A toy retailer needs a small foosball table for children aged six and over. It stands by itself on the floor of a bedroom or playroom. Two children face each other across its long sides, slide and spin rods of player figures, and shoot at a goal at each end. It arrives flat-packed and is put together at home with hand tools.

The teams are equal in number. The players must turn right round without touching anything. A scored ball must stay in its goal until a child takes it out, and each end needs a way of counting to ten goals with nothing loose to lose. Use is indoors and dry. The table must pass EN 71-1, so no child may meet a bare rod end.

| Target or limit | Value |
|---|---|
| Yearly volume | 30,000 tables |
| Floor space, rods pulled fully out to either side | at most 1000 mm along the rods, 800 mm across them |
| Height of the rods above the floor | 500 to 700 mm |
| Playing area | at least 500 x 300 mm |
| Longest packed piece | 800 mm |
| Mass | at most 6 kg |
| Ball (given) | 29 mm, hard plastic |
| Goal mouth | at least 100 mm wide |
| Reach | some player can play the ball anywhere on the field |
| Push to slide a rod | at most 5 N |
| Child leaning on the cabinet | 300 N down |
| Weight on the middle of a handle, rod pulled out | 40 N down |
| Rod pushed against the end of its travel | 100 N |
| Twist on a handle | 2 N·m |
| Hand on the field | 100 N down |
| Knock near the floor, along the table | 100 N |

# The design

**How many rods fit**

The ball and the free spin set the plan. I put the rods 48 mm above the field and let the feet pass 3.3 mm over it, so a foot swings on a 44.7 mm radius. Two neighbours with their feet pointing at each other need 89.4 mm between rods. I take 94 mm, which leaves 4.6 mm.

Eight rods would be livelier. But eight swings of 89.4 mm fill 715 mm, and the goals and ends add another 108 mm. That is 823 mm against a limit of 800. Six rods fit a field of 582 mm, with 11 mm between the last foot and the goal wall. Each rod carries three figures, nine to a team, and the colours alternate.

Reach is tight at this pitch. A ball midway between two rods has its centre 57.7 mm from either one, so its near side is at 43.2 mm, and the foot overlaps it by 1.5 mm. Against a side, the foot's rounded corner meets the ball off its middle, and about 1 mm is left. Across the field, the figures stand 100 mm apart and each rod travels 52 mm either way. That 104 mm closes the gaps between them. The field is 352 mm wide.

In a square corner, a ball that stops dead may have to be freed by hand. So each corner has a ramp, a 2 mm ABS shell that runs 60 mm along either wall, rises 10 mm and rolls the ball out at a slope of 13 degrees. The feet clear it by 4 mm. A ball that rests at its lower edge and against the goal wall is 37 mm from the side. The last rod's outer foot takes up only 31 mm there, so it fits in behind the ball and pushes it inward. Against the side, the ball lies 4 mm behind the rod, and the foot swings it forward. A flat 500 x 300 mm still fits between the ramps.

**Rods and hands**

The worst rod load is 40 N on the middle of a handle that is pulled right out. The handle's middle is then 227 mm beyond the bush, which gives 9.1 N·m there. At the outer figure's screw hole, 28 mm inside the bush, 8.4 N·m remains. An 8 mm tube with a 2 mm wall keeps a section modulus of about 25 mm³ at that hole, so it sees about 335 MPa. I choose E355 precision tube, left hard as drawn, with a yield near 510 MPa. A 1 mm wall would see about 420 MPa and give the cross screws only two turns of thread. Solid bar would add 0.36 kg over the 3.66 m of rod in the table.

The three blue rods have a polypropylene handle, 23 mm thick, at both ends. The red rods end in soft TPU caps and are worked by those ends. This saves six handles and 0.12 kg of tube, and leaves 165 mm between neighbouring handles. It also makes red the harder side to play, because a 10.5 mm cap gives less than half the leverage of a handle. The middle blue rod's handles stand 18 mm further out than the others.

Each figure is one ABS moulding with an M2.5 screw through it and the rod. The handles have an M3 screw. Both screws are tapped into the tube and have a nylon locking patch, because spinning would work plain ones loose. At the end of its travel the outer figure presses a rubber bumper on the bush's flange, and the flange bears on the side board.

The bushes are polypropylene, pressed into the sides, with 0.35 mm of play round the rod. A key stops each one turning, and a collar snapped on outside makes it captive.

**Keeping a scored ball**

The mouth in the goal wall is 122 mm wide and 34 mm high above the field. The field is cut back there and ends 41 mm short of the end panel, so the ball drops. Children take it out through a 77 x 38 mm oval. A plain floor level with the oval's lower edge would let the ball roll straight out again.

So I hang an ABS box under the field's edge. Its hood leans 44 degrees above the oval and turns the shot down. The floor lies 18 mm below the oval's lower edge, more than the ball's 14.5 mm radius, and the panel becomes a lip that holds the ball.

**A light box on legs**

Carrying the two side boards down to the floor would be the simplest stand, but it adds 4.8 kg of MDF. Four legs with two braces would weigh 2.1 kg in MDF, and weigh 1.3 kg in the poplar plywood that I use. Each leg is an L: a tapered 9 mm board along the side, and an 18 mm facing across the end. The L and the brace resist sway along the rods. Two M6 bolts, 84 mm apart, resist rocking along the table. The legs are 540 mm tall, reach 30 mm up inside the cabinet and carry the field on their tops. The rods come out 592 mm above the floor.

The cabinet is MDF, but for its two plywood ledges. The 9 mm sides have 4 mm deep grooves that trap the 4 mm field and house the goal walls. The end panels are 15 mm thick, because 4 mm screws run into their edges. Two cross braces under the field split it into bays of 194 mm. Without them it would span the 352 mm width, and sag about three times as far under a hand.

**Making it**

At 30,000 a year the plastic parts earn injection moulds. These ask for even walls, about 1 degree of draft and as few slides as possible. Flat boards are routed from sheet, so their grooves are cut from one face and their inside corners are round. Ledges, facings and braces start as sawn strips. Edge holes are drilled in jigs. The rods are sawn, turned at the ends, cross-drilled and tapped in one jig, then chromed. Bumpers are cut from extruded rubber tube. Ball, screws, bolts, washers and sleeve nuts are bought.

**Order of assembly**

Bushes are pressed into the sides and their collars snapped on. The ledges are glued to the end panels and goal walls, the leg facings to their boards, and the corner ramps to the field. Then the table is screwed together:

1. Both ends go on one side, the field slides into its grooves, and its braces and the second side follow.
2. The legs are bolted on and their braces screwed in.
3. Each rod is fed through the finished cabinet and picks up its bumpers and figures on the way. Handles and caps follow.
4. Goal boxes, rims and scorers go on last. The scorer is an acetal clip that slides on a rail between two stops, 0 to 10.

**Check against the brief**

*Size.* Floor space is met: 900 of 1000 mm swept by the middle handles, and 695 of 800 mm over the goal rims' screws. Rod height is met at 592 mm (500 to 700), playing area at 582 x 352 mm (at least 500 x 300) and goal width at 122 mm (at least 100). The longest packed piece is the middle rod, 706 of 800 mm: met. Home assembly of the table as drawn takes a cross-head screwdriver and hexagon keys: met. Painted boards and chromed tube suit a dry room.

*Mass.* Not shown yet: about 5.7 kg as drawn, against 6 kg, on nominal densities and without brackets, flaps or linings. All in MDF, the 6.7 litres of board would weigh 5.0 kg, the tube weighs 1.1 kg, and plastics and hardware would bring the total to 6.7 kg, 0.7 kg over. I keep the field braces and the L-shaped legs, and make legs, leg braces and ledges of poplar plywood, about 0.3 kg a litre lighter: 3.5 litres save about 1 kg, at a higher price. That leaves some 0.3 kg for the floor brackets and flaps, so the table is to be weighed with them, and its legs tested in plywood.

*Play.* Equal teams are met, with nine figures each, and so is counting to ten, with a clip that hooks under its rail between two stops. Free spin is met, with about 3 mm under the feet when rod and figures hang at the bottom of their play. Reach is met, by about 1 mm at the sides and in the corners by way of their ramps. Sliding force is to be tested. A rod with its fittings weighs about 3 N, so friction should be near 1 N. Keeping the ball is missed: I expect the box to hold more than nine shots in ten, and hard or slanting ones may still escape. Each oval needs a flap that stays shut until a child opens it, and the hood a soft lining, set back by its own thickness because the ball has only 3 mm to spare there. Both are to be tested with hard shots.

*Strength.* The rod bears the 40 N on a handle, at 335 MPa against a yield near 510 MPa, but the free table can tip under it, so this load is missed until the feet are held. These are to be tested:

- **Leaning, 300 N:** all on one leg, with the foot bearing on its outer edge, it puts 300 x 112 / 84 = 400 N on the outer bolt, or 8 MPa on the leg board at the sleeve.
- **Push along a rod, 100 N:** about 7 MPa where a figure bears on its screw.
- **Twist, 2 N·m:** about 23 MPa in the handle's neck, which is high for polypropylene, and 27 MPa at the screw of one figure that is held fast.
- **Hand on the field, 100 N:** an estimated 7.5 MPa and 3 mm of sag.
- **Knock at a foot, 100 N:** 100 x 525 / 84 = 625 N on each bolt, or 13 MPa in the leg board. This is the joint I trust least.

EN 71-1 is to be tested; every tube end is covered by a handle or a cap.

*Weak spots.* The 100 N along a rod assumes that the other child holds the table. Standing free, it lifts two feet at about 5.7 x 9.81 x 176 / 592 = 17 N. That misses the 100 N and can bring the table down on a child. Feet spread over all 1000 mm would still lift at 47 N, so each foot must be screwed to the floor with a bracket, to be worked out for 100 N. The price is holes in the floor and a table that no longer stands by itself, which the brief asks for. The buyer must be asked, and until the answer is in this stays open. The leg joints then carry the push too, and are to be tested with it. The 40 N on a handle needs the brackets as well: it tips the table with 40 x 0.232 = 9.3 N·m, and the free table resists with 5.7 x 9.81 x 0.176 = 9.8 N·m. All six rods, about 14 N, pulled 52 mm to that side take 0.7 N·m off this, and it goes over. A child's 300 N on the outer edge of a ledge's top, 44 mm beyond the feet, comes near to tipping the free table but does not: 300 x 0.044 = 13.2 N·m, against 5.7 x 9.81 x 0.28 = 15.7 N·m. The bushes' press fit is only 0.1 mm, less than the sizes will scatter, so some will be slack. The key and collar still hold those in place.

**Loose feet, leaky goals**

The model that follows has no floor brackets, flaps or hood linings. Its feet and goals hold up the release.

design.py (build123d, millimetres) builds the pieces and their assembly, and ends with product, the parts list, where each made piece names the folder of its shop programs. Its other words: bodies: what moves as one, the first standing still; joins: how the copies of a body hold; joints: a tree, each at 0 in the pose drawn; stops: copies that meet at the end of a range; order: each copy with the way it comes from, and how far; show: about six seconds of the product at work; carries: the load of its use; yearly: how many are made in a year; spec: the ratings, loads, sizes and flows of such a product.

FILE: design.py
"""Compact six-rod foosball table. The rods run along x, the field along y."""
from functools import cache
from math import degrees, radians, tan

from build123d import *


# Cabinet. Heights count from its lower edge, which stands BASE above the floor.
# The boards' edges are eased by sanding, and drawn square
LENGTH, WIDTH, BASE = 690, 370, 510
SIDE_T, SIDE_H, SIDE_R = 9, 95, 25
INSIDE = WIDTH - 2 * SIDE_T
FIELD_L, FIELD_Z = 582, 34  # between the goal walls; with its ends in their grooves the board is 590 long
FIELD_T, GROOVE, WALL_GROOVE, FIT = 4, 4, 4.5, 0.5  # the field and the grooves that trap it
END_H, END_SET_IN, LEDGE_T, LEDGE_W, MOUTH_W = 68, 2, 25, 33, 122
END_T, WALL_T, WALL_H = 15, 9, 84
END_Y = LENGTH / 2 - END_SET_IN - END_T  # inner face of an end panel
OVAL_W, OVAL_H, OVAL_Z = 77, 38, 27
RAMP_L, RAMP_H, RAMP_TOE, RAMP_WALL = 60, 10, 0.5, 2  # they roll a ball out of the field's corners
BRACE_T, BRACE_H, BRACE_YS = 15, 24, (-97, 97)  # they part the field into three bays
BRACE_Z = FIELD_Z - FIELD_T - BRACE_H / 2
CORNER_ZS, CABINET_SCREW_D, CABINET_SCREW_L = (18, 50), 4, 40  # countersunk, into the middle of the boards' edges
CABINET_HOLE, COUNTERSINK, EDGE_PILOT, EDGE_PILOT_L = 4.5, 8.2, 2.8, 33

# Stand: each leg is an L of a tapered board and a facing, and a stretcher braces each end's pair
LEG_Y, LEG_T, LEG_FOOT, FACING_W = 280, 9, 43, 29
LEG_H, LEG_TOP, LEG_REBATE, FACING_T = BASE + FIELD_Z - FIELD_T, 130, 6, 18  # the field lies on the legs' tops
LEG_BOLT_YS, LEG_BOLT_Z, SLEEVE_HOLE, WASHER_T = (168, 252), 15, 8.1, 1.6  # M6 bolts in sleeve nuts
STRETCHER_T, STRETCHER_H, STRETCHER_Z = 9, 63, 115
STRETCHER_SCREWS = [(x, STRETCHER_Z + z) for x in (-158, 158) for z in (-16, 16)]
STRETCHER_SCREW_D, STRETCHER_SCREW_L, STRETCHER_HOLE, STRETCHER_PILOT, STRETCHER_PILOT_L = 4.2, 22, 4.4, 3, 14

# Rods: the blue ones have a handle at each end, the red ones a cap
ROD_D, ROD_PITCH, ROD_Z = 8, 94, 82
ROD_WALL, ROD_CHAMFER = 2, 0.5
ROD_YS = [(i - 2.5) * ROD_PITCH for i in range(6)]
RED_REACH, BLUE_REACH, MIDDLE_REACH = 271, 295, 313  # from the middle to a cap's tip or a handle's flange
FIGURE_M, HANDLE_M, CROSS_L = 2.5, 3, 14  # tapped through both walls of the rod, and borne by the plastic on both sides
SEAT_D, SCREW_PLAY = 8.25, 0.2
FIGURE_SEAT_D, FIGURE_SEAT = 5.3, 7.2
HANDLE_SINK_D, HANDLE_SEAT = 6.72, 6.7  # an ISO 10642 head lies flush in the neck
FIGURE_XS, FIGURE_W, HUB_D = (-100, 0, 100), 25, 13
BUMPER_D, BUMPER_L, SOFT_BORE = 14, 9, 7.6
BUSH_HOLE, BUSH_D, BUSH_NOSE, COLLAR_HOLE = 12, 12.1, 11, 11.2  # pressed into the side
BUSH_BORE, BUSH_LAND, BUSH_MOUTH, BUSH_LEAD = 8.35, 3, 8.45, 0.4  # the rod bears in the middle of the board
BARB_D, BARB_L, BARB_PLAY = 11.8, 1.1, 0.2
KEYWAY_W, KEYWAY_R, KEY_L, KEY_PLAY = 3, 7.8, 3, 0.2  # under the bush's flange
FLANGE_D, FLANGE_T = 17, 2.5
BUMPER_X = FIGURE_XS[-1] + FIGURE_W / 2
STROKE = INSIDE / 2 - FLANGE_T - BUMPER_X - BUMPER_L  # each way
CAP_D, CAP_L = 10.5, 10
CAP_DEPTH, NICK_D, NICK_W, NICK_IN = 7.5, 6.6, 2, 3.5  # a ring in the cap catches in a groove of the rod
HANDLE_D, HANDLE_L, HANDLE_DOME, HANDLE_FLANGE = 23, 85, 17, 3
NECK_D, NECK_L, HANDLE_SCREW_X = 15, 18, 11
RING_XS, RING_W, RING_DEPTH = (29, 48, 68), 2, 1.2
SLOTS, SLOT_PITCH, SLOT_W = 5, 3.8, 1.7
HANDLE_GRIP, HANDLE_DEPTH, HANDLE_CORE_D, HANDLE_WEB = 40, 42, 13, 2.4  # the rod stops short of the bore's bottom

# A figure: the head's outline (radius, height above the rod), then sections (height, half width, half depth)
HEAD, HEAD_OVAL = [(3.4, 12), (3.5, 16), (4.4, 20), (5.1, 24), (3.7, 27.6), (0, 29)], 0.82
FACE, FACE_Y, NOSE_Z, EYE_X, EYE_Z = [(-6, 24), (0, 15.5), (6, 24)], 3.3, 20.6, 1.7, 22.6
V_NECK, V_NECK_Y = [(-4.5, 14), (0, 7.5), (4.5, 14)], 5.7
TRUNK = [(-14, 7.6, 5.2), (-9, 7.7, 6.4), (-3, 8.3, 8.2), (3, 9.2, 8.3), (8, 10.2, 7), (12, 10.3, 5.4), (14, 8.5, 4.2), (15, 4.5, 3.2)]
ARM_X, ARM = 9.3, [(1, 2.8, 4.4), (6, 3, 4.2), (10, 2.8, 3.9), (12.5, 1.7, 3), (13.3, 0.5, 1.2)]
SHORTS = [(-23, 7.8, 4.6), (-18, 7.5, 4.8), (-12, 7, 4.5)]
SHIN_X, SHIN = 2.8, [(-38, 3.1, 2.4), (-34, 3.1, 2.4), (-29, 3.6, 2.9), (-26, 3.4, 2.7), (-22, 3.8, 3)]
FOOT_W, FOOT_H, FOOT_T, FOOT_GAP = 14, 8, 6, 3.3
FOOT_DROP = ROD_Z - FIELD_Z - FOOT_GAP  # reaches a ball that lies midway between two rods
CORE_WEB, CORES = 2, [(23, 3, 1.8), (8.6, 3.8, 3.4), (-14, 14, 3)]  # ears, shoulders and hips are cored from the sides (height, length, width)

# Goal
RIM_W, RIM_T, RIM_SCREW_X, EAR_D, EAR_T, EAR_SEAT, SPIGOT_L = 7, 3, 46.5, 7.5, 2, 5.8, 6
SPIGOT_T, RIM_HOLE = 1.5, 3.4
BOX_WALL, BOX_DRAFT, BOSS_D, BOSS_L, BOSS_PILOT = 2.2, 0.6, 6.4, 10.5, 2.3
BOX_CHEEK, BOX_H = [(42, -12), (42, 25), (60.5, 37.5)], 66  # the floor lies so deep that the oval's lip holds the ball back
HOOD_Z, HOOD_OUT, HOOD_LEAN = 46, 8, 44  # the hood turns a shot down before it reaches the oval
FLOOR_GAP = 18  # the floor stops short of the end panel, and the ball comes to rest in the gap, under the oval
GOAL_LINE = FIELD_L / 2 - 4  # where the field ends in a goal's mouth
BOX_DEPTH = END_Y - GOAL_LINE

# Scorer
RAIL_L, RAIL_W, RAIL_T, RAIL_LIFT, RAIL_Y = 160, 14, 2.5, 3, 312
GOALS, TICK_PITCH, TICK_W, TICK_DEPTH, PEG_XS = 10, 12, 1.2, 0.4, (-27, 27)
SLIDER_L, SLIDER_WALL, WINDOW_L = 14, 1, 8
HOOK, HOOK_H, JAW_SQUEEZE = 0.8, 1.8, 0.25
SCORE_RUN = GOALS * TICK_PITCH
RAIL_FOOT, RAIL_FOOT_W = (RAIL_L - SCORE_RUN - SLIDER_L) / 2, 17
RAIL_SCREW_X = (RAIL_L - RAIL_FOOT) / 2
RAIL_WALL, RAIL_SINK, RAIL_PILOT, RAIL_PILOT_L = 1.5, 6.2, 2.1, 16

BALL_D = 29
BALL_AT = (4, 5, BASE + FIELD_Z + BALL_D / 2)
DRAFT, SHUT_OFF, PLAY = 1, 3, 0.3  # of the mouldings

UP = (Align.CENTER, Align.CENTER, Align.MIN)
DOWN = (Align.CENTER, Align.CENTER, Align.MAX)
FROM_BELOW = (Align.CENTER, Align.MIN)


def drilled(d, depth):
    """A blind hole down from z = 0, with the drill's point."""
    with BuildPart() as hole:
        with BuildSketch(Plane.XZ):
            Polygon((0, 0), (0, -depth - 0.3 * d), (d / 2, -depth), (d / 2, 0), align=None)
        revolve()
    return hole.part


def toward(at, normal):
    """A place whose z points along the normal; on an upright face its y points up."""
    return Plane(at, x_dir=Vector(0, 0, 1).cross(Vector(normal)), z_dir=normal).location


# Boards lie flat with the inner face at z = 0 and the lower edge on the x axis.
BUSH_HOLES = [(y, ROD_Z) for y in ROD_YS]
LEG_HOLES = [(s * y, LEG_BOLT_Z) for s in (-1, 1) for y in LEG_BOLT_YS]
CABINET_HOLES = [(s * (END_Y + END_T / 2), z) for s in (-1, 1) for z in CORNER_ZS] + [(y, BRACE_Z) for y in BRACE_YS]
GROOVE_Z, GROOVE_W = FIELD_Z - FIELD_T, FIELD_T + FIT
HOUSING_Y, HOUSING_W, HOUSING_R = (FIELD_L + WALL_T) / 2, WALL_T + FIT, 3


def keyway(play=0):
    """From a bush's axis downward."""
    with BuildSketch() as slot:
        SlotCenterPoint((0, 0), (0, KEYWAY_W / 2 - KEYWAY_R), KEYWAY_W - play)
        split(bisect_by=Plane.XZ)
    return slot.sketch


def make_side_panel():
    with BuildPart() as side:
        with BuildSketch() as outline:
            Rectangle(LENGTH, SIDE_H, align=FROM_BELOW)
            fillet(outline.vertices().group_by(Axis.Y)[-1], SIDE_R)
        extrude(amount=-SIDE_T)
        with BuildSketch():  # groove for the field, housings for the goal walls, keyways for the bushes
            with Locations((0, GROOVE_Z)):
                Rectangle(2 * HOUSING_Y, GROOVE_W, align=FROM_BELOW)
            with Locations((-HOUSING_Y, 0), (HOUSING_Y, 0)):
                RectangleRounded(HOUSING_W, 2 * (WALL_H + HOUSING_R), HOUSING_R)
            with Locations(BUSH_HOLES):
                add(keyway())
        extrude(amount=-GROOVE, mode=Mode.SUBTRACT)
        with Locations(BUSH_HOLES):
            Hole(BUSH_HOLE / 2)
        with Locations(LEG_HOLES):
            Hole(SLEEVE_HOLE / 2)
        with Locations([Location((x, y, -SIDE_T), (180, 0, 0)) for x, y in CABINET_HOLES]):
            CounterSinkHole(CABINET_HOLE / 2, COUNTERSINK / 2, counter_sink_angle=90)
    return side.part


def edge_pilots(heights, thickness):
    """Pilot holes in both ends of a board that spans the cabinet."""
    with BuildPart() as holes:
        with Locations([Location((s * INSIDE / 2, z, -thickness / 2), (0, s * 90, 0)) for s in (-1, 1) for z in heights]):
            add(drilled(EDGE_PILOT, EDGE_PILOT_L))
    return holes.part


RIM_SCREWS = [(x, OVAL_Z) for x in (-RIM_SCREW_X, RIM_SCREW_X)]
CUTOUT_W, CUTOUT_H = (size + 2 * SPIGOT_T + FIT for size in (OVAL_W, OVAL_H))


def make_end_panel():
    with BuildPart() as end:
        with BuildSketch():
            Rectangle(INSIDE, END_H, align=FROM_BELOW)
            with Locations((0, OVAL_Z)):
                SlotOverall(CUTOUT_W, CUTOUT_H, mode=Mode.SUBTRACT)
        extrude(amount=-END_T)
        with Locations(RIM_SCREWS):
            Hole(RIM_HOLE / 2)
        add(edge_pilots(CORNER_ZS, END_T), mode=Mode.SUBTRACT)
    return end.part


WALL_L, MOUTH_R = INSIDE + 2 * (GROOVE - FIT), 4


def make_goal_wall():
    with BuildPart() as wall:
        with BuildSketch():
            Rectangle(WALL_L, WALL_H, align=FROM_BELOW)
            RectangleRounded(MOUTH_W, 2 * END_H, MOUTH_R, mode=Mode.SUBTRACT)
        extrude(amount=-WALL_T)
        with BuildSketch(), Locations((0, GROOVE_Z)):
            Rectangle(WALL_L, GROOVE_W, align=FROM_BELOW)
        extrude(amount=-WALL_GROOVE, mode=Mode.SUBTRACT)
    return wall.part


# The ledge lies upside down, with y outward from the goal wall's face.
LEDGE = [(0, 0), (0, -LEDGE_T), (LEDGE_W, -LEDGE_T), (END_Y + END_T - FIELD_L / 2, 0)]
LEDGE_REBATE = WALL_H - END_H
LEDGE_PILOTS = [(x, RAIL_Y - FIELD_L / 2, -LEDGE_T) for x in (-RAIL_SCREW_X, RAIL_SCREW_X)]


def make_ledge():
    with BuildPart() as ledge:
        with BuildSketch(Plane.YZ):
            Polygon(*LEDGE, align=None)
        extrude(amount=INSIDE / 2, both=True)
        Box(INSIDE, WALL_T, LEDGE_REBATE, align=(Align.CENTER, Align.MIN, Align.MAX), mode=Mode.SUBTRACT)
        with Locations([Location(at, (180, 0, 0)) for at in LEDGE_PILOTS]):
            add(drilled(RAIL_PILOT, RAIL_PILOT_L), mode=Mode.SUBTRACT)
    return ledge.part


FIELD_END, NOTCH_W, NOTCH_R = FIELD_L / 2 + WALL_GROOVE - FIT, MOUTH_W + 4, 2


def make_playfield():
    """Its ends reach into the goal walls' grooves, and are notched back to the goal line for the goal boxes."""
    with BuildPart() as field:
        with BuildSketch():
            Rectangle(WALL_L, 2 * FIELD_END)
            with Locations((0, -FIELD_END), (0, FIELD_END)):
                RectangleRounded(NOTCH_W, 2 * (FIELD_END - GOAL_LINE), NOTCH_R, mode=Mode.SUBTRACT)
        extrude(amount=-FIELD_T)
    return field.part


RAMP_FALL = (RAMP_H - RAMP_TOE) / RAMP_L  # along either wall


def corner_wedge(inset=0):
    """It stands in the corner of the x and y axes and falls away from both."""
    with BuildPart() as wedge:
        with BuildSketch():
            Polygon((inset, inset), (RAMP_L, inset), (inset, RAMP_L), align=None)
        extrude(amount=RAMP_H, taper=DRAFT)
        with Locations(toward((0, 0, RAMP_H - inset), (RAMP_FALL, RAMP_FALL, 1))):
            Box(4 * RAMP_L, 4 * RAMP_L, RAMP_L, align=UP, mode=Mode.SUBTRACT)
    return wedge.part


def make_corner_ramp():
    """A shell, open beneath, that is glued to the field."""
    with BuildPart() as ramp:
        add(corner_wedge())
        add(corner_wedge(RAMP_WALL), mode=Mode.SUBTRACT)
    return ramp.part


def make_field_brace():
    with BuildPart() as brace:
        Box(INSIDE, BRACE_H, BRACE_T, align=DOWN)
        add(edge_pilots([0], BRACE_T), mode=Mode.SUBTRACT)
    return brace.part


# A leg board's straight edge lies on x = 0, in the facing's rebate.
BOARD_Y = LEG_Y - FACING_T + LEG_REBATE
BOARD = [(0, 0), (LEG_FOOT - LEG_Y + BOARD_Y, 0), (LEG_TOP - LEG_Y + BOARD_Y, LEG_H), (0, LEG_H)]
BOARD_HOLES = [(BOARD_Y - y, BASE + LEG_BOLT_Z) for y in LEG_BOLT_YS]


def make_leg_board():
    with BuildPart() as board:
        with BuildSketch():
            Polygon(*BOARD, align=None)
        extrude(amount=-LEG_T)
        with Locations(BOARD_HOLES):
            Hole(SLEEVE_HOLE / 2)
    return board.part


# A facing lies along x from its foot, with the leg's outer corner on y = 0.
FACING_PILOTS = [(z, INSIDE / 2 + x) for x, z in STRETCHER_SCREWS if x < 0]


def make_left_facing():
    with BuildPart() as strip:
        Box(LEG_H, FACING_W, FACING_T, align=(Align.MIN, Align.MIN, Align.MAX))
        Box(LEG_H, LEG_T, LEG_REBATE, align=(Align.MIN, Align.MIN, Align.MAX), mode=Mode.SUBTRACT)
        with Locations(FACING_PILOTS):
            Hole(STRETCHER_PILOT / 2, STRETCHER_PILOT_L)
    return strip.part


def make_right_facing():
    return mirror(make_left_facing(), Plane.XZ)


STRETCHER_HOLES = [(x, z - STRETCHER_Z) for x, z in STRETCHER_SCREWS]


def make_leg_brace():
    """Its ends bear on the leg boards, as shoulders against sway."""
    with BuildPart() as brace:
        Box(INSIDE - 2 * LEG_T, STRETCHER_H, STRETCHER_T, align=DOWN)
        with Locations(STRETCHER_HOLES):
            Hole(STRETCHER_HOLE / 2)
    return brace.part


FIGURE_HOLES = [(x, FIGURE_M) for x in FIGURE_XS]


def handled(reach):
    """Half the length, and the cross holes with their threads, of a rod that carries handles."""
    return reach + HANDLE_GRIP, FIGURE_HOLES + [(s * (reach + HANDLE_SCREW_X), HANDLE_M) for s in (-1, 1)]


RED_ROD = RED_REACH - CAP_L + CAP_DEPTH, FIGURE_HOLES
BLUE_ROD, MIDDLE_ROD = handled(BLUE_REACH), handled(MIDDLE_REACH)


def rod(half, holes, grooved=False):
    with BuildPart() as tube:
        Cylinder(ROD_D / 2, 2 * half, rotation=(0, 90, 0))
        chamfer(tube.edges().filter_by(GeomType.CIRCLE), ROD_CHAMFER)
        Cylinder(ROD_D / 2 - ROD_WALL, 2 * half, rotation=(0, 90, 0), mode=Mode.SUBTRACT)
        if grooved:
            with BuildSketch(), Locations([(s * (half - NICK_IN - NICK_W / 2), NICK_D / 2) for s in (-1, 1)]):
                Rectangle(NICK_W, ROD_WALL, align=FROM_BELOW)
            revolve(axis=Axis.X, mode=Mode.SUBTRACT)
        for x, d in holes:
            with Locations((x, 0, 0)):
                Cylinder(d / 2, 2 * ROD_D, rotation=(90, 0, 0), mode=Mode.SUBTRACT)
    return tube.part


def make_red_rod():
    return rod(*RED_ROD, grooved=True)


def make_blue_rod():
    return rod(*BLUE_ROD)


def make_middle_rod():
    return rod(*MIDDLE_ROD)


def flange():
    """The rounded disc that bush and collar share, on z = 0."""
    with BuildPart() as disc:
        with BuildSketch():
            Circle(FLANGE_D / 2)
        extrude(amount=FLANGE_T, taper=DRAFT)
        fillet(disc.edges().sort_by(Axis.Z)[-1], 1)
    return disc.part


BUSH_TIP = -SIDE_T - FLANGE_T


def bush_bore():
    """From the bearing land out to the nose, where a lead-in catches the rod."""
    r, mouth, land = BUSH_BORE / 2, BUSH_MOUTH / 2, (-SIDE_T - BUSH_LAND) / 2
    with BuildPart() as bore:
        with BuildSketch(Plane.XZ):
            Polygon((0, -SIDE_T / 2), (0, BUSH_TIP), (mouth + BUSH_LEAD, BUSH_TIP), (mouth, BUSH_TIP + 2 * BUSH_LEAD), (r, land), (r, -SIDE_T / 2), align=None)
        revolve()
    return bore.part


def bush_mouth():
    """The bore's other half, toward the flange."""
    return mirror(bush_bore(), Plane.XY.offset(-SIDE_T / 2))


def make_bush():
    """The sleeve is pressed into the side panel and keyed there; a barb on its nose catches the collar."""
    r, nose, barb, neck = BUSH_D / 2, BUSH_NOSE / 2, BUSH_TIP + BARB_L, 0.5 - SIDE_T
    with BuildPart() as bush:
        with BuildSketch(Plane.XZ):
            Polygon((0, 0), (0, BUSH_TIP), (nose, BUSH_TIP), (BARB_D / 2, barb - 0.3), (BARB_D / 2, barb), (nose, barb),
                    (nose, neck), (r, neck + 1), (r, 0), align=None)
        revolve()
        extrude(keyway(KEY_PLAY), amount=-KEY_L)
        add(flange())
        add([bush_bore(), bush_mouth()], mode=Mode.SUBTRACT)
    return bush.part


def make_bush_collar():
    with BuildPart() as collar:
        add(flange())
        with Locations((0, 0, FLANGE_T)):
            CounterBoreHole(COLLAR_HOLE / 2, BARB_D / 2 + PLAY, BARB_L + BARB_PLAY)
    return collar.part


def make_bumper():
    with BuildPart() as bumper:
        Cylinder(BUMPER_D / 2, BUMPER_L, align=UP)
        Hole(SOFT_BORE / 2)
    return bumper.part


def cap_bore():
    """The ring has a lead-in toward the mouth and a square shoulder behind it."""
    r, shoulder = SOFT_BORE / 2, CAP_DEPTH - NICK_IN - PLAY
    with BuildPart() as bore:
        with BuildSketch(Plane.XZ):
            Polygon((0, 0), (r, 0), (r, shoulder - 1.4), (NICK_D / 2, shoulder - 0.6), (NICK_D / 2, shoulder), (r, shoulder),
                    (r, CAP_DEPTH - ROD_CHAMFER), (ROD_D / 2 - ROD_CHAMFER, CAP_DEPTH), (0, CAP_DEPTH), align=None)
        revolve()
    return bore.part


def make_rod_cap():
    with BuildPart() as cap:
        with BuildSketch():
            Circle(CAP_D / 2)
        extrude(amount=CAP_L, taper=DRAFT)
        fillet(cap.edges().sort_by(Axis.Z)[-1], 4)
        add(cap_bore(), mode=Mode.SUBTRACT)
    return cap.part


def limb(rows, x=0):
    """A smooth body through oval sections, which lean away from the parting plane y = 0."""
    with BuildPart() as body:
        for z, a, b in rows:
            with BuildSketch(Plane.XY.offset(z)):
                with BuildLine():
                    for s in (-1, 1):
                        Bezier((x - a, 0), *[(x + k * a, s * b * 16 / 15) for k in (-0.96, -0.6, 0.6, 0.96)], (x + a, 0))
                make_face()
        loft()
    return body.part


def figure_cores():
    """What is open toward +x: half of the rod's bore, and the hollows in ear, shoulder and hip."""
    with BuildPart() as cores:
        with BuildSketch(Plane.YZ.offset(CORE_WEB / 2)):
            for z, length, width in CORES:
                with Locations((0, z)):
                    SlotOverall(length, width, rotation=90)
        extrude(amount=FIGURE_W, taper=-DRAFT)
        Cylinder(SEAT_D / 2, FIGURE_W, rotation=(0, 90, 0), align=UP)
    return cores.part

def figure_head():
    with BuildPart() as head:
        with BuildSketch(Plane.XZ):
            with BuildLine():
                Spline(*HEAD, tangents=((0, 1), (-1, 0)))
                Polyline(HEAD[-1], (0, HEAD[0][1]), HEAD[0])
            make_face()
        revolve()
    return head.part.transform_geometry(Matrix([[1, 0, 0, 0], [0, HEAD_OVAL, 0, 0], [0, 0, 1, 0]]))


def figure_screw_hole():
    """From the back, across the rod, to a socket in the chest."""
    with BuildPart() as hole:
        with BuildSketch(Plane.XZ.offset(-FIGURE_SEAT)):
            Circle(FIGURE_SEAT_D / 2)
        extrude(amount=-3, taper=-DRAFT)
        with BuildSketch(Plane.XZ.offset(-FIGURE_SEAT)):
            Circle((FIGURE_M + SCREW_PLAY) / 2)
        extrude(amount=CROSS_L + 0.5)
    return hole.part


@cache
def make_figure():
    """One moulding. The rod lies along x, and the figure faces -y."""
    with BuildPart() as body:
        add(limb(TRUNK))
        add(limb(SHORTS))
        for s in (-1, 1):
            add(limb(ARM, s * ARM_X))
            add(limb(SHIN, s * SHIN_X))
        with BuildSketch() as hub:  # round the rod, with coned ends
            Trapezoid(FIGURE_W + 0.7, HUB_D / 2, 85, align=FROM_BELOW)
            fillet(hub.vertices().group_by(Axis.Y)[-1], 1)
        revolve(axis=Axis.X)
        add(figure_head())
        for outline, y in ((FACE, FACE_Y), (V_NECK, V_NECK_Y)):
            with BuildSketch(Plane.XZ.offset(y)):
                Polygon(*outline, align=None)
            extrude(amount=3, taper=-10, mode=Mode.SUBTRACT)
        with Locations((0, 0.4 - FACE_Y, NOSE_Z)):
            Sphere(1.2)
        with Locations([(x, -FACE_Y - 0.5, EYE_Z) for x in (-EYE_X, EYE_X)]):
            Sphere(1, mode=Mode.SUBTRACT)
        with BuildSketch(Plane.XZ), Locations((0, -FOOT_DROP)):
            RectangleRounded(FOOT_W, FOOT_H, 1.5, align=FROM_BELOW)
        extrude(amount=FOOT_T / 2, both=True, taper=2)
        with PolarLocations(0, 2):
            add(figure_cores(), mode=Mode.SUBTRACT)
        add(figure_screw_hole(), mode=Mode.SUBTRACT)
    return body.part


def handle_bore():
    with BuildPart() as bore:
        Cylinder(SEAT_D / 2, HANDLE_DEPTH, rotation=(0, 90, 0), align=UP)
    return bore.part

def make_handle():
    """Along x from the flange's face. Slots from both sides leave ribs on a core tube and a web."""
    r, lean = HANDLE_D / 2, 0.4
    with BuildPart() as slots:
        with BuildSketch(Plane.YZ.offset(NECK_L)):
            with GridLocations(0, SLOT_PITCH, 1, SLOTS), PolarLocations(r, 2):
                Trapezoid(SLOT_W, r - HANDLE_WEB / 2, 90 - DRAFT, rotation=90, align=FROM_BELOW)
        extrude(amount=HANDLE_L)
        Cylinder(HANDLE_CORE_D / 2, HANDLE_DEPTH, rotation=(0, 90, 0), align=UP, mode=Mode.SUBTRACT)
        with Locations((HANDLE_DEPTH, 0, 0)):
            Cone(HANDLE_CORE_D / 2, HANDLE_CORE_D / 4, HANDLE_WEB, rotation=(0, 90, 0), align=UP, mode=Mode.SUBTRACT)
    with BuildPart() as handle:
        with BuildSketch() as profile:
            with BuildLine():
                Polyline((HANDLE_L, 0), (0, 0), (0, NECK_D / 2), (lean, r), (HANDLE_FLANGE - lean, r), (HANDLE_FLANGE, NECK_D / 2),
                         (NECK_L, NECK_D / 2), (NECK_L + lean, r), (HANDLE_L - HANDLE_DOME, r))
                EllipticalCenterArc((HANDLE_L - HANDLE_DOME, 0), HANDLE_DOME, r, start_angle=0, arc_size=90)
            make_face()
            fillet(profile.vertices().group_by(Axis.Y)[-1].sort_by(Axis.X)[:3], 1)
            with Locations([(x, r) for x in RING_XS]):
                Ellipse(RING_W / 2, RING_DEPTH, mode=Mode.SUBTRACT)
        revolve(axis=Axis.X)
        add(slots.part, mode=Mode.SUBTRACT)
        add(handle_bore(), mode=Mode.SUBTRACT)
        with Locations(toward((HANDLE_SCREW_X, HANDLE_SEAT, 0), (0, 1, 0))):
            CounterSinkHole((HANDLE_M + SCREW_PLAY) / 2, HANDLE_SINK_D / 2, NECK_D, counter_sink_angle=90)
    return handle.part


def make_goal_rim():
    """The flange stands on z = 0; the spigot lines the end panel's opening."""
    with BuildPart() as rim:
        with BuildSketch():
            SlotOverall(OVAL_W + 2 * RIM_W, OVAL_H + 2 * RIM_W)
        extrude(amount=RIM_T, taper=DRAFT)
        fillet(rim.edges().group_by(Axis.Z)[-1], 1.5)
        with Locations((-RIM_SCREW_X, 0), (RIM_SCREW_X, 0)):
            Cylinder(EAR_D / 2, EAR_T, align=UP)
        with BuildSketch():
            SlotOverall(OVAL_W + 2 * SPIGOT_T, OVAL_H + 2 * SPIGOT_T)
        extrude(amount=-SPIGOT_L, taper=DRAFT)
        with BuildSketch():
            SlotOverall(OVAL_W, OVAL_H)
        extrude(amount=SPIGOT_L, both=True, taper=-DRAFT, mode=Mode.SUBTRACT)
        fillet(rim.faces().sort_by(Axis.Z)[-1].inner_wires()[0].edges(), 1)
        with Locations([(x, 0, EAR_T) for x, _ in RIM_SCREWS]):
            Cylinder(EAR_SEAT / 2, RIM_T, align=UP, mode=Mode.SUBTRACT)
            Hole(RIM_HOLE / 2)
    return rim.part


# The goal box's rim lies on the end panel's inner face, z = 0; y is the height, and z runs toward the field.
BOX_L = BOX_DEPTH + BOX_WALL  # its front wall stands under the field's edge
LEAN, SHUT, BOX_LOW = tan(radians(HOOD_LEAN)), tan(radians(SHUT_OFF)), BOX_CHEEK[0][1]
HOOD_TIP, HOOD_TOP = (HOOD_Z - SHUT * HOOD_OUT, HOOD_OUT), (BOX_H, HOOD_OUT + LEAN * (BOX_H - HOOD_Z))


def box_section(inset, taper):
    """The cheeks, which lead the ball to the middle, drawn from the end panel to the front wall."""
    cheek = [*BOX_CHEEK, (BOX_CHEEK[-1][0], BOX_H + 2 * inset)]
    with BuildPart() as prism:
        with BuildSketch() as outline:
            Polygon(*cheek, *[(-x, y) for x, y in reversed(cheek)], align=None)
            fillet(outline.vertices().filter_by(lambda v: 0 < v.Y < HOOD_Z), 4)
            if inset:
                offset(amount=-inset)
        extrude(amount=BOX_L, taper=taper)
    return prism.part


def across(*outlines):
    """Side views (height, depth), drawn right across the goal box."""
    with BuildPart() as prism:
        with BuildSketch(Plane.YZ):
            for points in outlines:
                Polygon(*points, align=None)
        extrude(amount=MOUTH_W, both=True)
    return prism.part


def box_room():
    """What is open toward the end panel: the pocket, the back of the hood, the corner that is cut back, and the pilot holes."""
    pocket = [(BOX_LOW, 0), (HOOD_Z, 0), (HOOD_Z - SHUT * BOX_DEPTH, BOX_DEPTH), (BOX_LOW, BOX_DEPTH)]
    hood = [(HOOD_Z + BOX_WALL, 0), (BOX_H, 0), (BOX_H, HOOD_TOP[1] - 1.3 * BOX_WALL), (HOOD_Z + BOX_WALL + PLAY, HOOD_OUT - PLAY)]
    corner = [(BOX_LOW, 0), (0, 0), (BOX_LOW + BOX_WALL + 1, FLOOR_GAP), (BOX_LOW, FLOOR_GAP)]
    with BuildPart() as room:
        add(box_section(BOX_WALL, BOX_DRAFT))
        add(across(pocket, hood), mode=Mode.INTERSECT)
        add(across(corner))
        with Locations(RIM_SCREWS):
            Cylinder(BOSS_PILOT / 2, BOSS_L - BOX_WALL, align=UP)
    return room.part


def make_goal_box():
    """A tray under the field's edge. Its mouth, and the hood's face behind it, are open toward the field."""
    mouth = [HOOD_TIP, HOOD_TOP, (BOX_H, BOX_L), (HOOD_Z - SHUT * BOX_L, BOX_L)]
    with BuildPart() as open_to_field:
        add(box_section(BOX_WALL, -BOX_DRAFT))
        add(across(mouth), mode=Mode.INTERSECT)
        with Locations((0, GROOVE_Z - PLAY, END_Y - FIELD_L / 2 - FIT)):
            Box(MOUTH_W, BOX_H, BOX_L, align=(Align.CENTER, Align.MIN, Align.MIN))
    with BuildPart() as box:
        add(box_section(0, BOX_DRAFT))
        with BuildSketch(), Locations(RIM_SCREWS):
            Circle(BOSS_D / 2)
        extrude(amount=BOSS_L, taper=DRAFT)
        add(box_room(), mode=Mode.SUBTRACT)
        add(open_to_field.part, mode=Mode.SUBTRACT)
    return box.part


RAIL_SCREWS = [(x, 0) for x in (-RAIL_SCREW_X, RAIL_SCREW_X)]


def make_score_rail():
    """The bar's underside is z = 0; two hollow feet, which stop the slider, and two pegs lift it off the ledge."""
    with BuildPart() as rail:
        with BuildSketch():
            Rectangle(RAIL_L, RAIL_W)
            with Locations(RAIL_SCREWS):
                Rectangle(RAIL_FOOT, RAIL_FOOT_W)
        extrude(amount=RAIL_T)
        with BuildSketch():
            with Locations(RAIL_SCREWS):
                Rectangle(RAIL_FOOT, RAIL_FOOT_W)
                Rectangle(RAIL_FOOT - 2 * RAIL_WALL, RAIL_FOOT_W - 2 * RAIL_WALL, mode=Mode.SUBTRACT)
                Circle(RIM_HOLE / 2 + RAIL_WALL)
            with Locations([(x, 0) for x in PEG_XS]):
                Rectangle(RAIL_WALL, RAIL_W - 4)
        extrude(amount=-RAIL_LIFT, taper=DRAFT)
        with Locations((0, 0, RAIL_T)):
            with GridLocations(TICK_PITCH, 0, GOALS + 1, 1):
                Box(TICK_W, RAIL_W / 2, TICK_DEPTH, align=DOWN, mode=Mode.SUBTRACT)
            with Locations(RAIL_SCREWS):
                CounterSinkHole(RIM_HOLE / 2, RAIL_SINK / 2, counter_sink_angle=90)
    return rail.part


SLIDER_IN, SLIDER_ROOF = RAIL_W / 2 + PLAY, RAIL_T + PLAY


def make_score_slider():
    """A clip over the rail. Under its window, two jaws, drawn unsprung, press the rail's edges and hook beneath it."""
    jaw, tip, low = RAIL_W / 2 - JAW_SQUEEZE, RAIL_W / 2 - HOOK, -PLAY - HOOK_H
    with BuildPart() as slider:
        with BuildSketch(Plane.XY.offset(low)):
            RectangleRounded(SLIDER_L, 2 * (SLIDER_IN + SLIDER_WALL), 0.5)
        extrude(amount=SLIDER_ROOF + SLIDER_WALL - low, taper=DRAFT / 2)
        with Locations((0, 0, SLIDER_ROOF)):
            Box(SLIDER_L, 2 * SLIDER_IN, SLIDER_ROOF - low, align=DOWN, mode=Mode.SUBTRACT)
            Box(WINDOW_L, 2 * SLIDER_IN, SLIDER_WALL, align=UP, mode=Mode.SUBTRACT)
        with BuildSketch(Plane.YZ):
            Polygon((SLIDER_IN, low), (SLIDER_IN, RAIL_T), (jaw, 0.5), (jaw, -PLAY), (tip, -PLAY), (tip, -PLAY - 0.5), align=None)
            mirror(about=Plane.YZ)
        extrude(amount=WINDOW_L / 2 - 1, both=True)
    return slider.part


# Bought parts
def make_ball():
    with BuildPart() as ball:
        Sphere(BALL_D / 2)
    return ball.part


def pan_screw(d, length, head_d, head_h, tapping=True):
    """Pan head with a cross recess; a tapping screw has a point, a machine screw a chamfer."""
    tip, point = (0.1 * d, 0.8 * d) if tapping else (0.4 * d, 0.1 * d)
    with BuildPart() as screw:
        with BuildSketch(Plane.XZ) as profile:
            Polygon((0, -length), (tip, -length), (d / 2, point - length), (d / 2, 0), (head_d / 2, 0), (head_d / 2, head_h), (0, head_h), align=None)
            fillet(profile.vertices().group_by(Axis.Y)[-1].sort_by(Axis.X)[-1], head_h / 2)
        revolve()
        with Locations((0, 0, head_h)), PolarLocations(0, 2, angular_range=180):
            Box(d, d / 4, head_h / 2, align=DOWN, mode=Mode.SUBTRACT)
    return screw.part


def countersunk_screw(d, length, head_d, point=0):
    """A wood screw with a point and a cross recess, or else a bolt with a hexagon socket."""
    with BuildPart() as screw:
        with BuildSketch(Plane.XZ):
            Polygon((0, -length), (0.1 if point else 0.4 * d, -length), (d / 2, (point or 0.1 * d) - length), (d / 2, (d - head_d) / 2), (head_d / 2, 0), (0, 0), align=None)
        revolve()
        with BuildSketch():
            if point:
                with PolarLocations(0, 2, angular_range=180):
                    Rectangle(d, d / 4)
            else:
                RegularPolygon(d / 3, 6, major_radius=False)
        extrude(amount=-0.4 * d, mode=Mode.SUBTRACT)
    return screw.part


def make_leg_bolt():
    """Button head M6 x 16."""
    with BuildPart() as bolt:
        Cylinder(10.5 / 2, 3.3, align=UP)
        fillet(bolt.edges().sort_by(Axis.Z)[-1], 2.8)
        Cylinder(3, 16, align=DOWN)
        with BuildSketch(Plane.XY.offset(3.3)):
            RegularPolygon(2, 6, major_radius=False)
        extrude(amount=-2, mode=Mode.SUBTRACT)
    return bolt.part


def flat_ring(d, bore):
    """An M6 washer; the spring washer is drawn pressed flat."""
    with BuildPart() as washer:
        Cylinder(d / 2, WASHER_T, align=UP)
        Hole(bore / 2)
    return washer.part


def make_sleeve_nut():
    """M6 x 15, with a flat head."""
    with BuildPart() as nut:
        Cylinder(8.5, 2, align=UP)
        fillet(nut.edges().sort_by(Axis.Z)[-1], 1.2)
        Cylinder(4, 15, align=DOWN)
        with Locations((0, 0, -15)):
            Cylinder(3, 12, align=UP, mode=Mode.SUBTRACT)
        with BuildSketch(Plane.XY.offset(2)):
            RegularPolygon(2, 6, major_radius=False)
        extrude(amount=-4, mode=Mode.SUBTRACT)
    return nut.part


if __name__ == "__main__":
    side, end, wall, ledge = make_side_panel(), make_end_panel(), make_goal_wall(), make_ledge()
    board, left, right, stretcher = make_leg_board(), make_left_facing(), make_right_facing(), make_leg_brace()
    red_rod, blue_rod, handle, figure = make_red_rod(), make_blue_rod(), make_handle(), make_figure()
    bush, collar, bumper, cap = make_bush(), make_bush_collar(), make_bumper(), make_rod_cap()
    rim, box, rail, slider = make_goal_rim(), make_goal_box(), make_score_rail(), make_score_slider()
    brace, ramp, sleeve_nut, leg_bolt = make_field_brace(), make_corner_ramp(), make_sleeve_nut(), make_leg_bolt()
    washer, spring_washer = flat_ring(18, 6.4), flat_ring(11.8, 6.1)
    cabinet_screw, rail_screw = countersunk_screw(CABINET_SCREW_D, CABINET_SCREW_L, 8, point=4.8), countersunk_screw(3, 20, 6, point=3.6)
    figure_screw, handle_screw = pan_screw(FIGURE_M, CROSS_L, 5, 2.1, tapping=False), countersunk_screw(HANDLE_M, CROSS_L, HANDLE_SINK_D)
    rim_screw, brace_screw = pan_screw(2.9, 25, 5.5, 2.4), pan_screw(STRETCHER_SCREW_D, STRETCHER_SCREW_L, 8, 3.5)

    # Each half of the table is the other one turned round: left then right, near then far.
    halves, over, upright = [Rot(0, 0, 0), Rot(0, 0, 180)], Rot(180, 0, 0), Plane.ZX.location
    sides = [h * toward((-INSIDE / 2, 0, BASE), (1, 0, 0)) for h in halves]
    ends = [h * toward((0, -END_Y, BASE), (0, 1, 0)) for h in halves]
    boards = [h * at for h in halves for at in (toward((LEG_T - INSIDE / 2, -BOARD_Y, 0), (1, 0, 0)), toward((INSIDE / 2, -BOARD_Y, 0), (1, 0, 0)))]
    stretchers = [h * toward((0, FACING_T + STRETCHER_T - LEG_Y, STRETCHER_Z), (0, 1, 0)) for h in halves]
    rails = [h * Pos(0, -RAIL_Y, BASE + END_H + LEDGE_T + RAIL_LIFT) for h in halves]
    reds = [Pos(0, y, BASE + ROD_Z) * halves[1] for y in ROD_YS[0::2]]
    blues = [Pos(0, y, BASE + ROD_Z) for y in ROD_YS[1::2]]
    rods = [at for pair in zip(reds, blues) for at in pair]
    handles = [at * h * Pos(reach, 0, 0) for at, reach in zip(blues, (BLUE_REACH, MIDDLE_REACH, BLUE_REACH)) for h in (Rot(0, 180, 0), Rot(0, 0, 0))]

    assembly = Compound(children=[
        *[at * side for at in sides],  # Side panel
        *[at * end for at in ends],  # End panel
        *[h * toward((0, -FIELD_L / 2, BASE), (0, 1, 0)) * wall for h in halves],  # Goal wall
        *[h * Pos(0, -FIELD_L / 2, BASE + END_H) * over * ledge for h in halves],  # Ledge
        Pos(0, 0, BASE + FIELD_Z) * make_playfield(),  # Playfield-1
        *[h * Pos(x, FIT - FIELD_L / 2, BASE + FIELD_Z) * Rot(0, 0, turn) * ramp for h in halves for x, turn in ((FIT - INSIDE / 2, 0), (INSIDE / 2 - FIT, 90))],  # Corner ramp
        *[toward((0, y + BRACE_T / 2, BASE + BRACE_Z), (0, 1, 0)) * brace for y in BRACE_YS],  # Field brace
        *[at * Pos(x, y, -SIDE_T) * over * cabinet_screw for at in sides for x, y in CABINET_HOLES],  # Cabinet screw
        *[at * board for at in boards],  # Leg board
        *[h * Pos(-INSIDE / 2, FACING_T - LEG_Y, 0) * upright * left for h in halves],  # Left facing
        *[h * Pos(INSIDE / 2, FACING_T - LEG_Y, 0) * upright * right for h in halves],  # Right facing
        *[at * Pos(x, y, -SIDE_T) * over * sleeve_nut for at in sides for x, y in LEG_HOLES],  # Sleeve nut
        *[at * Pos(x, y, LEG_T) * washer for at in sides for x, y in LEG_HOLES],  # Washer
        *[at * Pos(x, y, LEG_T + WASHER_T) * spring_washer for at in sides for x, y in LEG_HOLES],  # Spring washer
        *[at * Pos(x, y, LEG_T + 2 * WASHER_T) * leg_bolt for at in sides for x, y in LEG_HOLES],  # Leg bolt
        *[at * stretcher for at in stretchers],  # Leg brace
        *[at * Pos(p) * brace_screw for at in stretchers for p in STRETCHER_HOLES],  # Brace screw
        *[at * Pos(p) * bush for at in sides for p in BUSH_HOLES],  # Bush
        *[at * Pos(x, y, -SIDE_T) * over * collar for at in sides for x, y in BUSH_HOLES],  # Bush collar
        *[at * red_rod for at in reds],  # Red rod
        *[at * blue_rod for at in blues[0::2]],  # Blue rod
        blues[1] * make_middle_rod(),  # Middle rod-1
        *[at * Pos(x, 0, 0) * figure for at in reds for x in FIGURE_XS],  # Red figure
        *[at * Pos(x, 0, 0) * figure for at in blues for x in FIGURE_XS],  # Blue figure
        *[at * toward((x, FIGURE_SEAT, 0), (0, 1, 0)) * figure_screw for at in rods for x in FIGURE_XS],  # Figure screw
        *[Pos(0, y, BASE + ROD_Z) * toward((s * BUMPER_X, 0, 0), (s, 0, 0)) * bumper for y in ROD_YS for s in (-1, 1)],  # Bumper
        *[at * toward((s * (RED_REACH - CAP_L), 0, 0), (s, 0, 0)) * cap for at in reds for s in (1, -1)],  # Rod cap
        *[at * handle for at in handles],  # Handle
        *[at * toward((HANDLE_SCREW_X, HANDLE_SEAT, 0), (0, 1, 0)) * handle_screw for at in handles],  # Handle screw
        *[at * Pos(0, OVAL_Z, -END_T) * over * rim for at in ends],  # Goal rim
        *[at * box for at in ends],  # Goal box
        *[at * Pos(x, y, -END_T - EAR_T) * over * rim_screw for at in ends for x, y in RIM_SCREWS],  # Rim screw
        *[at * rail for at in rails],  # Score rail
        *[at * Pos(-SCORE_RUN / 2, 0, 0) * slider for at in rails],  # Score slider
        *[at * Pos(x, 0, RAIL_T) * rail_screw for at in rails for x in (-RAIL_SCREW_X, RAIL_SCREW_X)],  # Rail screw
        Pos(BALL_AT) * make_ball(),  # Ball-1
    ])


def made(name, material, finish, **more):
    return {name: {"folder": name.lower().replace(" ", "_"), "material": material, "finish": finish, **more}}


def copies(name, *numbers):
    return [f"{name}-{n}" for n in numbers]


def put(names, way=None, travel=40):
    return {"put": names, "from": way, "travel": travel} if way else {"put": names}


X, Y, Z = ([1, 0, 0], [-1, 0, 0]), ([0, 1, 0], [0, -1, 0]), ([0, 0, 1], [0, 0, -1])
BLACK, PLASTIC, RED, BLUE = "#101010 paint", "#232323 plastic", "#f2403a plastic", "#2a68dc plastic"
TUBE = "structural steel S355"  # precision tube E355+C, left hard as drawn (yield about 510 MPa)
PLY = "poplar plywood"  # about 0.45 kg a litre, against 0.75 for MDF
ROD_NAMES = ["Red rod-1", "Blue rod-1", "Red rod-2", "Middle rod-1", "Red rod-3", "Blue rod-2"]
bodies, joins, joints, stops, order = {"cabinet": []}, [], [], [], []
rod_steps, last_steps = [], []

for k in (0, 1):  # the left and right side with their bushes
    bushes, collars = (copies(name, *range(6 * k + 1, 6 * k + 7)) for name in ("Bush", "Bush collar"))
    joins += [[b, f"Side panel-{k + 1}", "press"] for b in bushes] + [[c, b, "snap"] for b, c in zip(bushes, collars)]
    order.append({"group": f"side {k + 1}", "steps": [put([f"Side panel-{k + 1}"]), put(bushes, X[k]), put(collars, X[1 - k])]})

for k in (0, 1):  # the near and far end with goal and scorer
    n = k + 1
    joins += [[f"Ledge-{n}", f"{name}-{n}", "glue"] for name in ("End panel", "Goal wall")]
    order.append({"group": f"end {n}", "steps": [put([f"End panel-{n}"]), put([f"Ledge-{n}"], Z[0]), put([f"Goal wall-{n}"], Y[k])]})
    order.append({"group": f"scorer {n}", "steps": [put([f"Score rail-{n}"]), put([f"Score slider-{n}"], Z[0], 15)]})
    last_steps += [put([f"Goal rim-{n}"], Y[1 - k]), put([f"Goal box-{n}"], Z[1], 80), put(copies("Rim screw", 2 * n - 1, 2 * n), Y[1 - k]),
                   put([f"@scorer {n}"], Z[0]), put(copies("Rail screw", 2 * n - 1, 2 * n), Z[0])]
    bodies[f"slider {n}"] = [f"Score slider-{n}"]
    joints.append({"name": f"score {n}", "type": "slide", "on": "cabinet", "moves": f"slider {n}", "at": [0, (2 * k - 1) * RAIL_Y, BASE + END_H + LEDGE_T + RAIL_LIFT],
                   "axis": X[k], "range": [0, SCORE_RUN], "holds_by": [f"Score slider-{n}", f"Score rail-{n}"]})
    stops += [{"joint": f"score {n}", "at": at, "between": [f"Score slider-{n}", f"Score rail-{n}"]} for at in (0, SCORE_RUN)]

for i, tube in enumerate(ROD_NAMES):  # each rod is fed through the finished cabinet, and picks up its bumpers and figures on the way
    n, blue, j = i + 1, i % 2, i // 2
    figures = copies("Blue figure" if blue else "Red figure", *range(3 * j + 1, 3 * j + 4))
    screws, bumpers = copies("Figure screw", *range(3 * i + 1, 3 * i + 4)), copies("Bumper", 2 * n - 1, 2 * n)
    tips = copies("Handle" if blue else "Rod cap", 2 * j + 1, 2 * j + 2)
    tip_screws = copies("Handle screw", 2 * j + 1, 2 * j + 2) if blue else []
    bodies[f"rod {n}"] = [tube, *figures, *screws, *bumpers, *tips, *tip_screws]
    joins += [[b, tube, "press"] for b in bumpers] + ([] if blue else [[c, tube, "snap"] for c in tips])
    joints.append({"name": f"rod {n}", "type": "turn-slide", "on": "cabinet", "moves": f"rod {n}", "at": [0, ROD_YS[i], BASE + ROD_Z], "axis": X[0], "range": [-STROKE, STROKE], "holds_by": "hand"})
    stops += [{"joint": f"rod {n}.slide", "at": -STROKE, "between": [bumpers[0], f"Bush-{n}"]}, {"joint": f"rod {n}.slide", "at": STROKE, "between": [bumpers[1], f"Bush-{13 - n}"]}]
    rod_steps += [put(figures, Z[0], 80), put(bumpers, Z[0]), put([tube], X[0], 560), put(screws, Y[1 - blue], 20)]
    rod_steps += [put(tips[:1], X[1], 50), put(tips[1:], X[0], 50)] + ([put(tip_screws, Y[0])] if blue else [])

# Each leg: its facing, its board, the side that it is bolted to, and its first bolt
LEGS = [("Left facing-1", "Leg board-1", 0, 1), ("Right facing-1", "Leg board-2", 1, 7), ("Left facing-2", "Leg board-3", 1, 5), ("Right facing-2", "Leg board-4", 0, 3)]
leg_steps = []
for i, (strip, plank, k, bolt) in enumerate(LEGS):
    joins.append([strip, plank, "glue"])
    order.append({"group": f"leg {i + 1}", "steps": [put([strip]), put([plank], Y[i // 2])]})
    leg_steps += [put([f"@leg {i + 1}"], Z[1], 60), put(copies("Sleeve nut", bolt, bolt + 1), X[1 - k]),
                  *[put(copies(name, bolt, bolt + 1), X[k]) for name in ("Washer", "Spring washer", "Leg bolt")]]
for k in (0, 1):
    leg_steps += [put([f"Leg brace-{k + 1}"], Y[k], 80), put(copies("Brace screw", *range(4 * k + 1, 4 * k + 5)), Y[k])]

ramps = copies("Corner ramp", 1, 2, 3, 4)
joins += [[r, "Playfield-1", "glue"] for r in ramps]
order.append({"group": "field", "steps": [put(["Playfield-1"]), put(ramps, Z[0])]})

bodies["ball"] = ["Ball-1"]
SHOT = BALL_AT[1] + GOAL_LINE + 9
OPEN_LANE = {"rod 1.slide": 45, "rod 2.slide": -45, "rod 3.slide": 45}
joints.append({"name": "ball", "type": "turn-slide", "on": "cabinet", "moves": "ball", "at": BALL_AT, "axis": Y[1], "about": X[0], "range": [0, SHOT], "loose": True, "after": OPEN_LANE})

order += [
    put(["@side 1"]), put(["@end 1"], X[0]), put(["@end 2"], X[0]), put(copies("Cabinet screw", 1, 2, 3, 4), X[1]),
    put(["@field"], X[0], WIDTH), put(copies("Field brace", 1, 2), Z[1]), put(copies("Cabinet screw", 5, 6), X[1]),
    put(["@side 2"], X[0]), put(copies("Cabinet screw", *range(7, 13)), X[0]),
    *leg_steps, *rod_steps, *last_steps, put(["Ball-1"], Z[0], 80)]

product = {
    "name": "Foosball table",
    "yearly": 30000,
    "pieces": {
        **made("Side panel", "MDF", BLACK),
        **made("End panel", "MDF", BLACK),
        **made("Goal wall", "MDF", BLACK),
        **made("Ledge", PLY, BLACK),
        **made("Field brace", "MDF", BLACK),
        **made("Leg board", PLY, BLACK),
        **made("Left facing", PLY, BLACK),
        **made("Right facing", PLY, BLACK),
        **made("Leg brace", PLY, BLACK),
        **made("Playfield", "MDF", "#3f5a3c paint"),
        **made("Corner ramp", "ABS", PLASTIC),
        **made("Red rod", TUBE, "chrome"),
        **made("Blue rod", TUBE, "chrome"),
        **made("Middle rod", TUBE, "chrome"),
        **made("Red figure", "ABS", RED, folder="figure"),
        **made("Blue figure", "ABS", BLUE, folder="figure"),
        **made("Handle", "PP", PLASTIC),
        **made("Bush", "PP", PLASTIC),
        **made("Bush collar", "PP", PLASTIC),
        **made("Bumper", "rubber NR", "black rubber"),
        **made("Rod cap", "TPU", PLASTIC),
        **made("Goal rim", "ABS", PLASTIC),
        **made("Goal box", "ABS", PLASTIC),
        **made("Score rail", "ABS", PLASTIC),
        **made("Score slider", "acetal (POM)", PLASTIC, flexible=True),
        "Ball": {"bought": f"table football ball {BALL_D} mm, hard plastic", "material": "ABS", "finish": "white plastic", "grams": 12},
        "Cabinet screw": {"bought": f"WOOD {CABINET_SCREW_D}x{CABINET_SCREW_L}", "finish": "blackened steel"},
        "Figure screw": {"bought": f"ISO7045 M{FIGURE_M}x{CROSS_L} with nylon locking patch"},
        "Handle screw": {"bought": f"ISO10642 M{HANDLE_M}x{CROSS_L} with nylon locking patch"},
        "Rim screw": {"bought": "TAPPING 2.9x25", "finish": "blackened steel"},
        "Brace screw": {"bought": f"TAPPING {STRETCHER_SCREW_D}x{STRETCHER_SCREW_L}", "finish": "blackened steel"},
        "Rail screw": {"bought": "WOOD 3x20", "finish": "blackened steel"},
        "Sleeve nut": {"bought": "sleeve nut M6 x 15, flat head 17, hexagon socket 4, steel", "material": "mild steel S235", "finish": "blackened steel", "grams": 6.9,
                       "threads": [{"male": False, "d": 6, "pitch": 1, "from": [0, 0, -15], "to": [0, 0, -3]}]},
        "Washer": {"bought": "large or penny washer ISO7093 M6, 18 x 1.6, zinc steel", "material": "mild steel S235", "finish": "zinc steel", "grams": 2.8},
        "Spring washer": {"bought": "spring lock washer M6, DIN 127 B, 6.1 x 11.8 x 1.6", "material": "spring steel", "finish": "zinc steel", "grams": 0.9},
        "Leg bolt": {"bought": "ISO7380 M6x16"}},
    "bodies": bodies, "joins": joins, "joints": joints, "stops": stops, "order": order,
    "show": [{"move": {"rod 1.slide": -40, "rod 2.slide": 50, "rod 3.slide": -50, "rod 5.slide": 45, "rod 6.slide": -45, "rod 2.turn": 40, "rod 5.turn": -40}, "seconds": 1.2},
             {"move": {**OPEN_LANE, "rod 5.slide": -30, "rod 6.slide": 30, "rod 2.turn": 0, "rod 5.turn": 0, "rod 4.turn": 70}, "seconds": 1.3},
             {"move": {"rod 4.turn": -32}, "seconds": 0.3, "steady": True},
             {"move": {"ball.slide": SHOT, "ball.turn": degrees(2 * SHOT / BALL_D), "rod 4.turn": -360}, "seconds": 1.4, "steady": True},
             {"move": {"score 2": TICK_PITCH}, "seconds": 0.8},
             {"move": {f"rod {n}.slide": 0 for n in range(1, 7)}, "seconds": 1}],
    "carries": [{"on": ["Side panel-1", "Side panel-2"], "newtons": 300}],
    "spec": {"size": [2 * (MIDDLE_REACH + HANDLE_L), LENGTH, 620], "grams": 5700,
             "loads": [{"joint": "rod 4.turn", "newton_metres": 2}, {"joint": "rod 4.slide", "newtons": 100},
                       {"on": "Handle-4", "newtons": 40, "way": Z[1]}, {"on": "Playfield-1", "newtons": 100, "way": Z[1]}]},
}
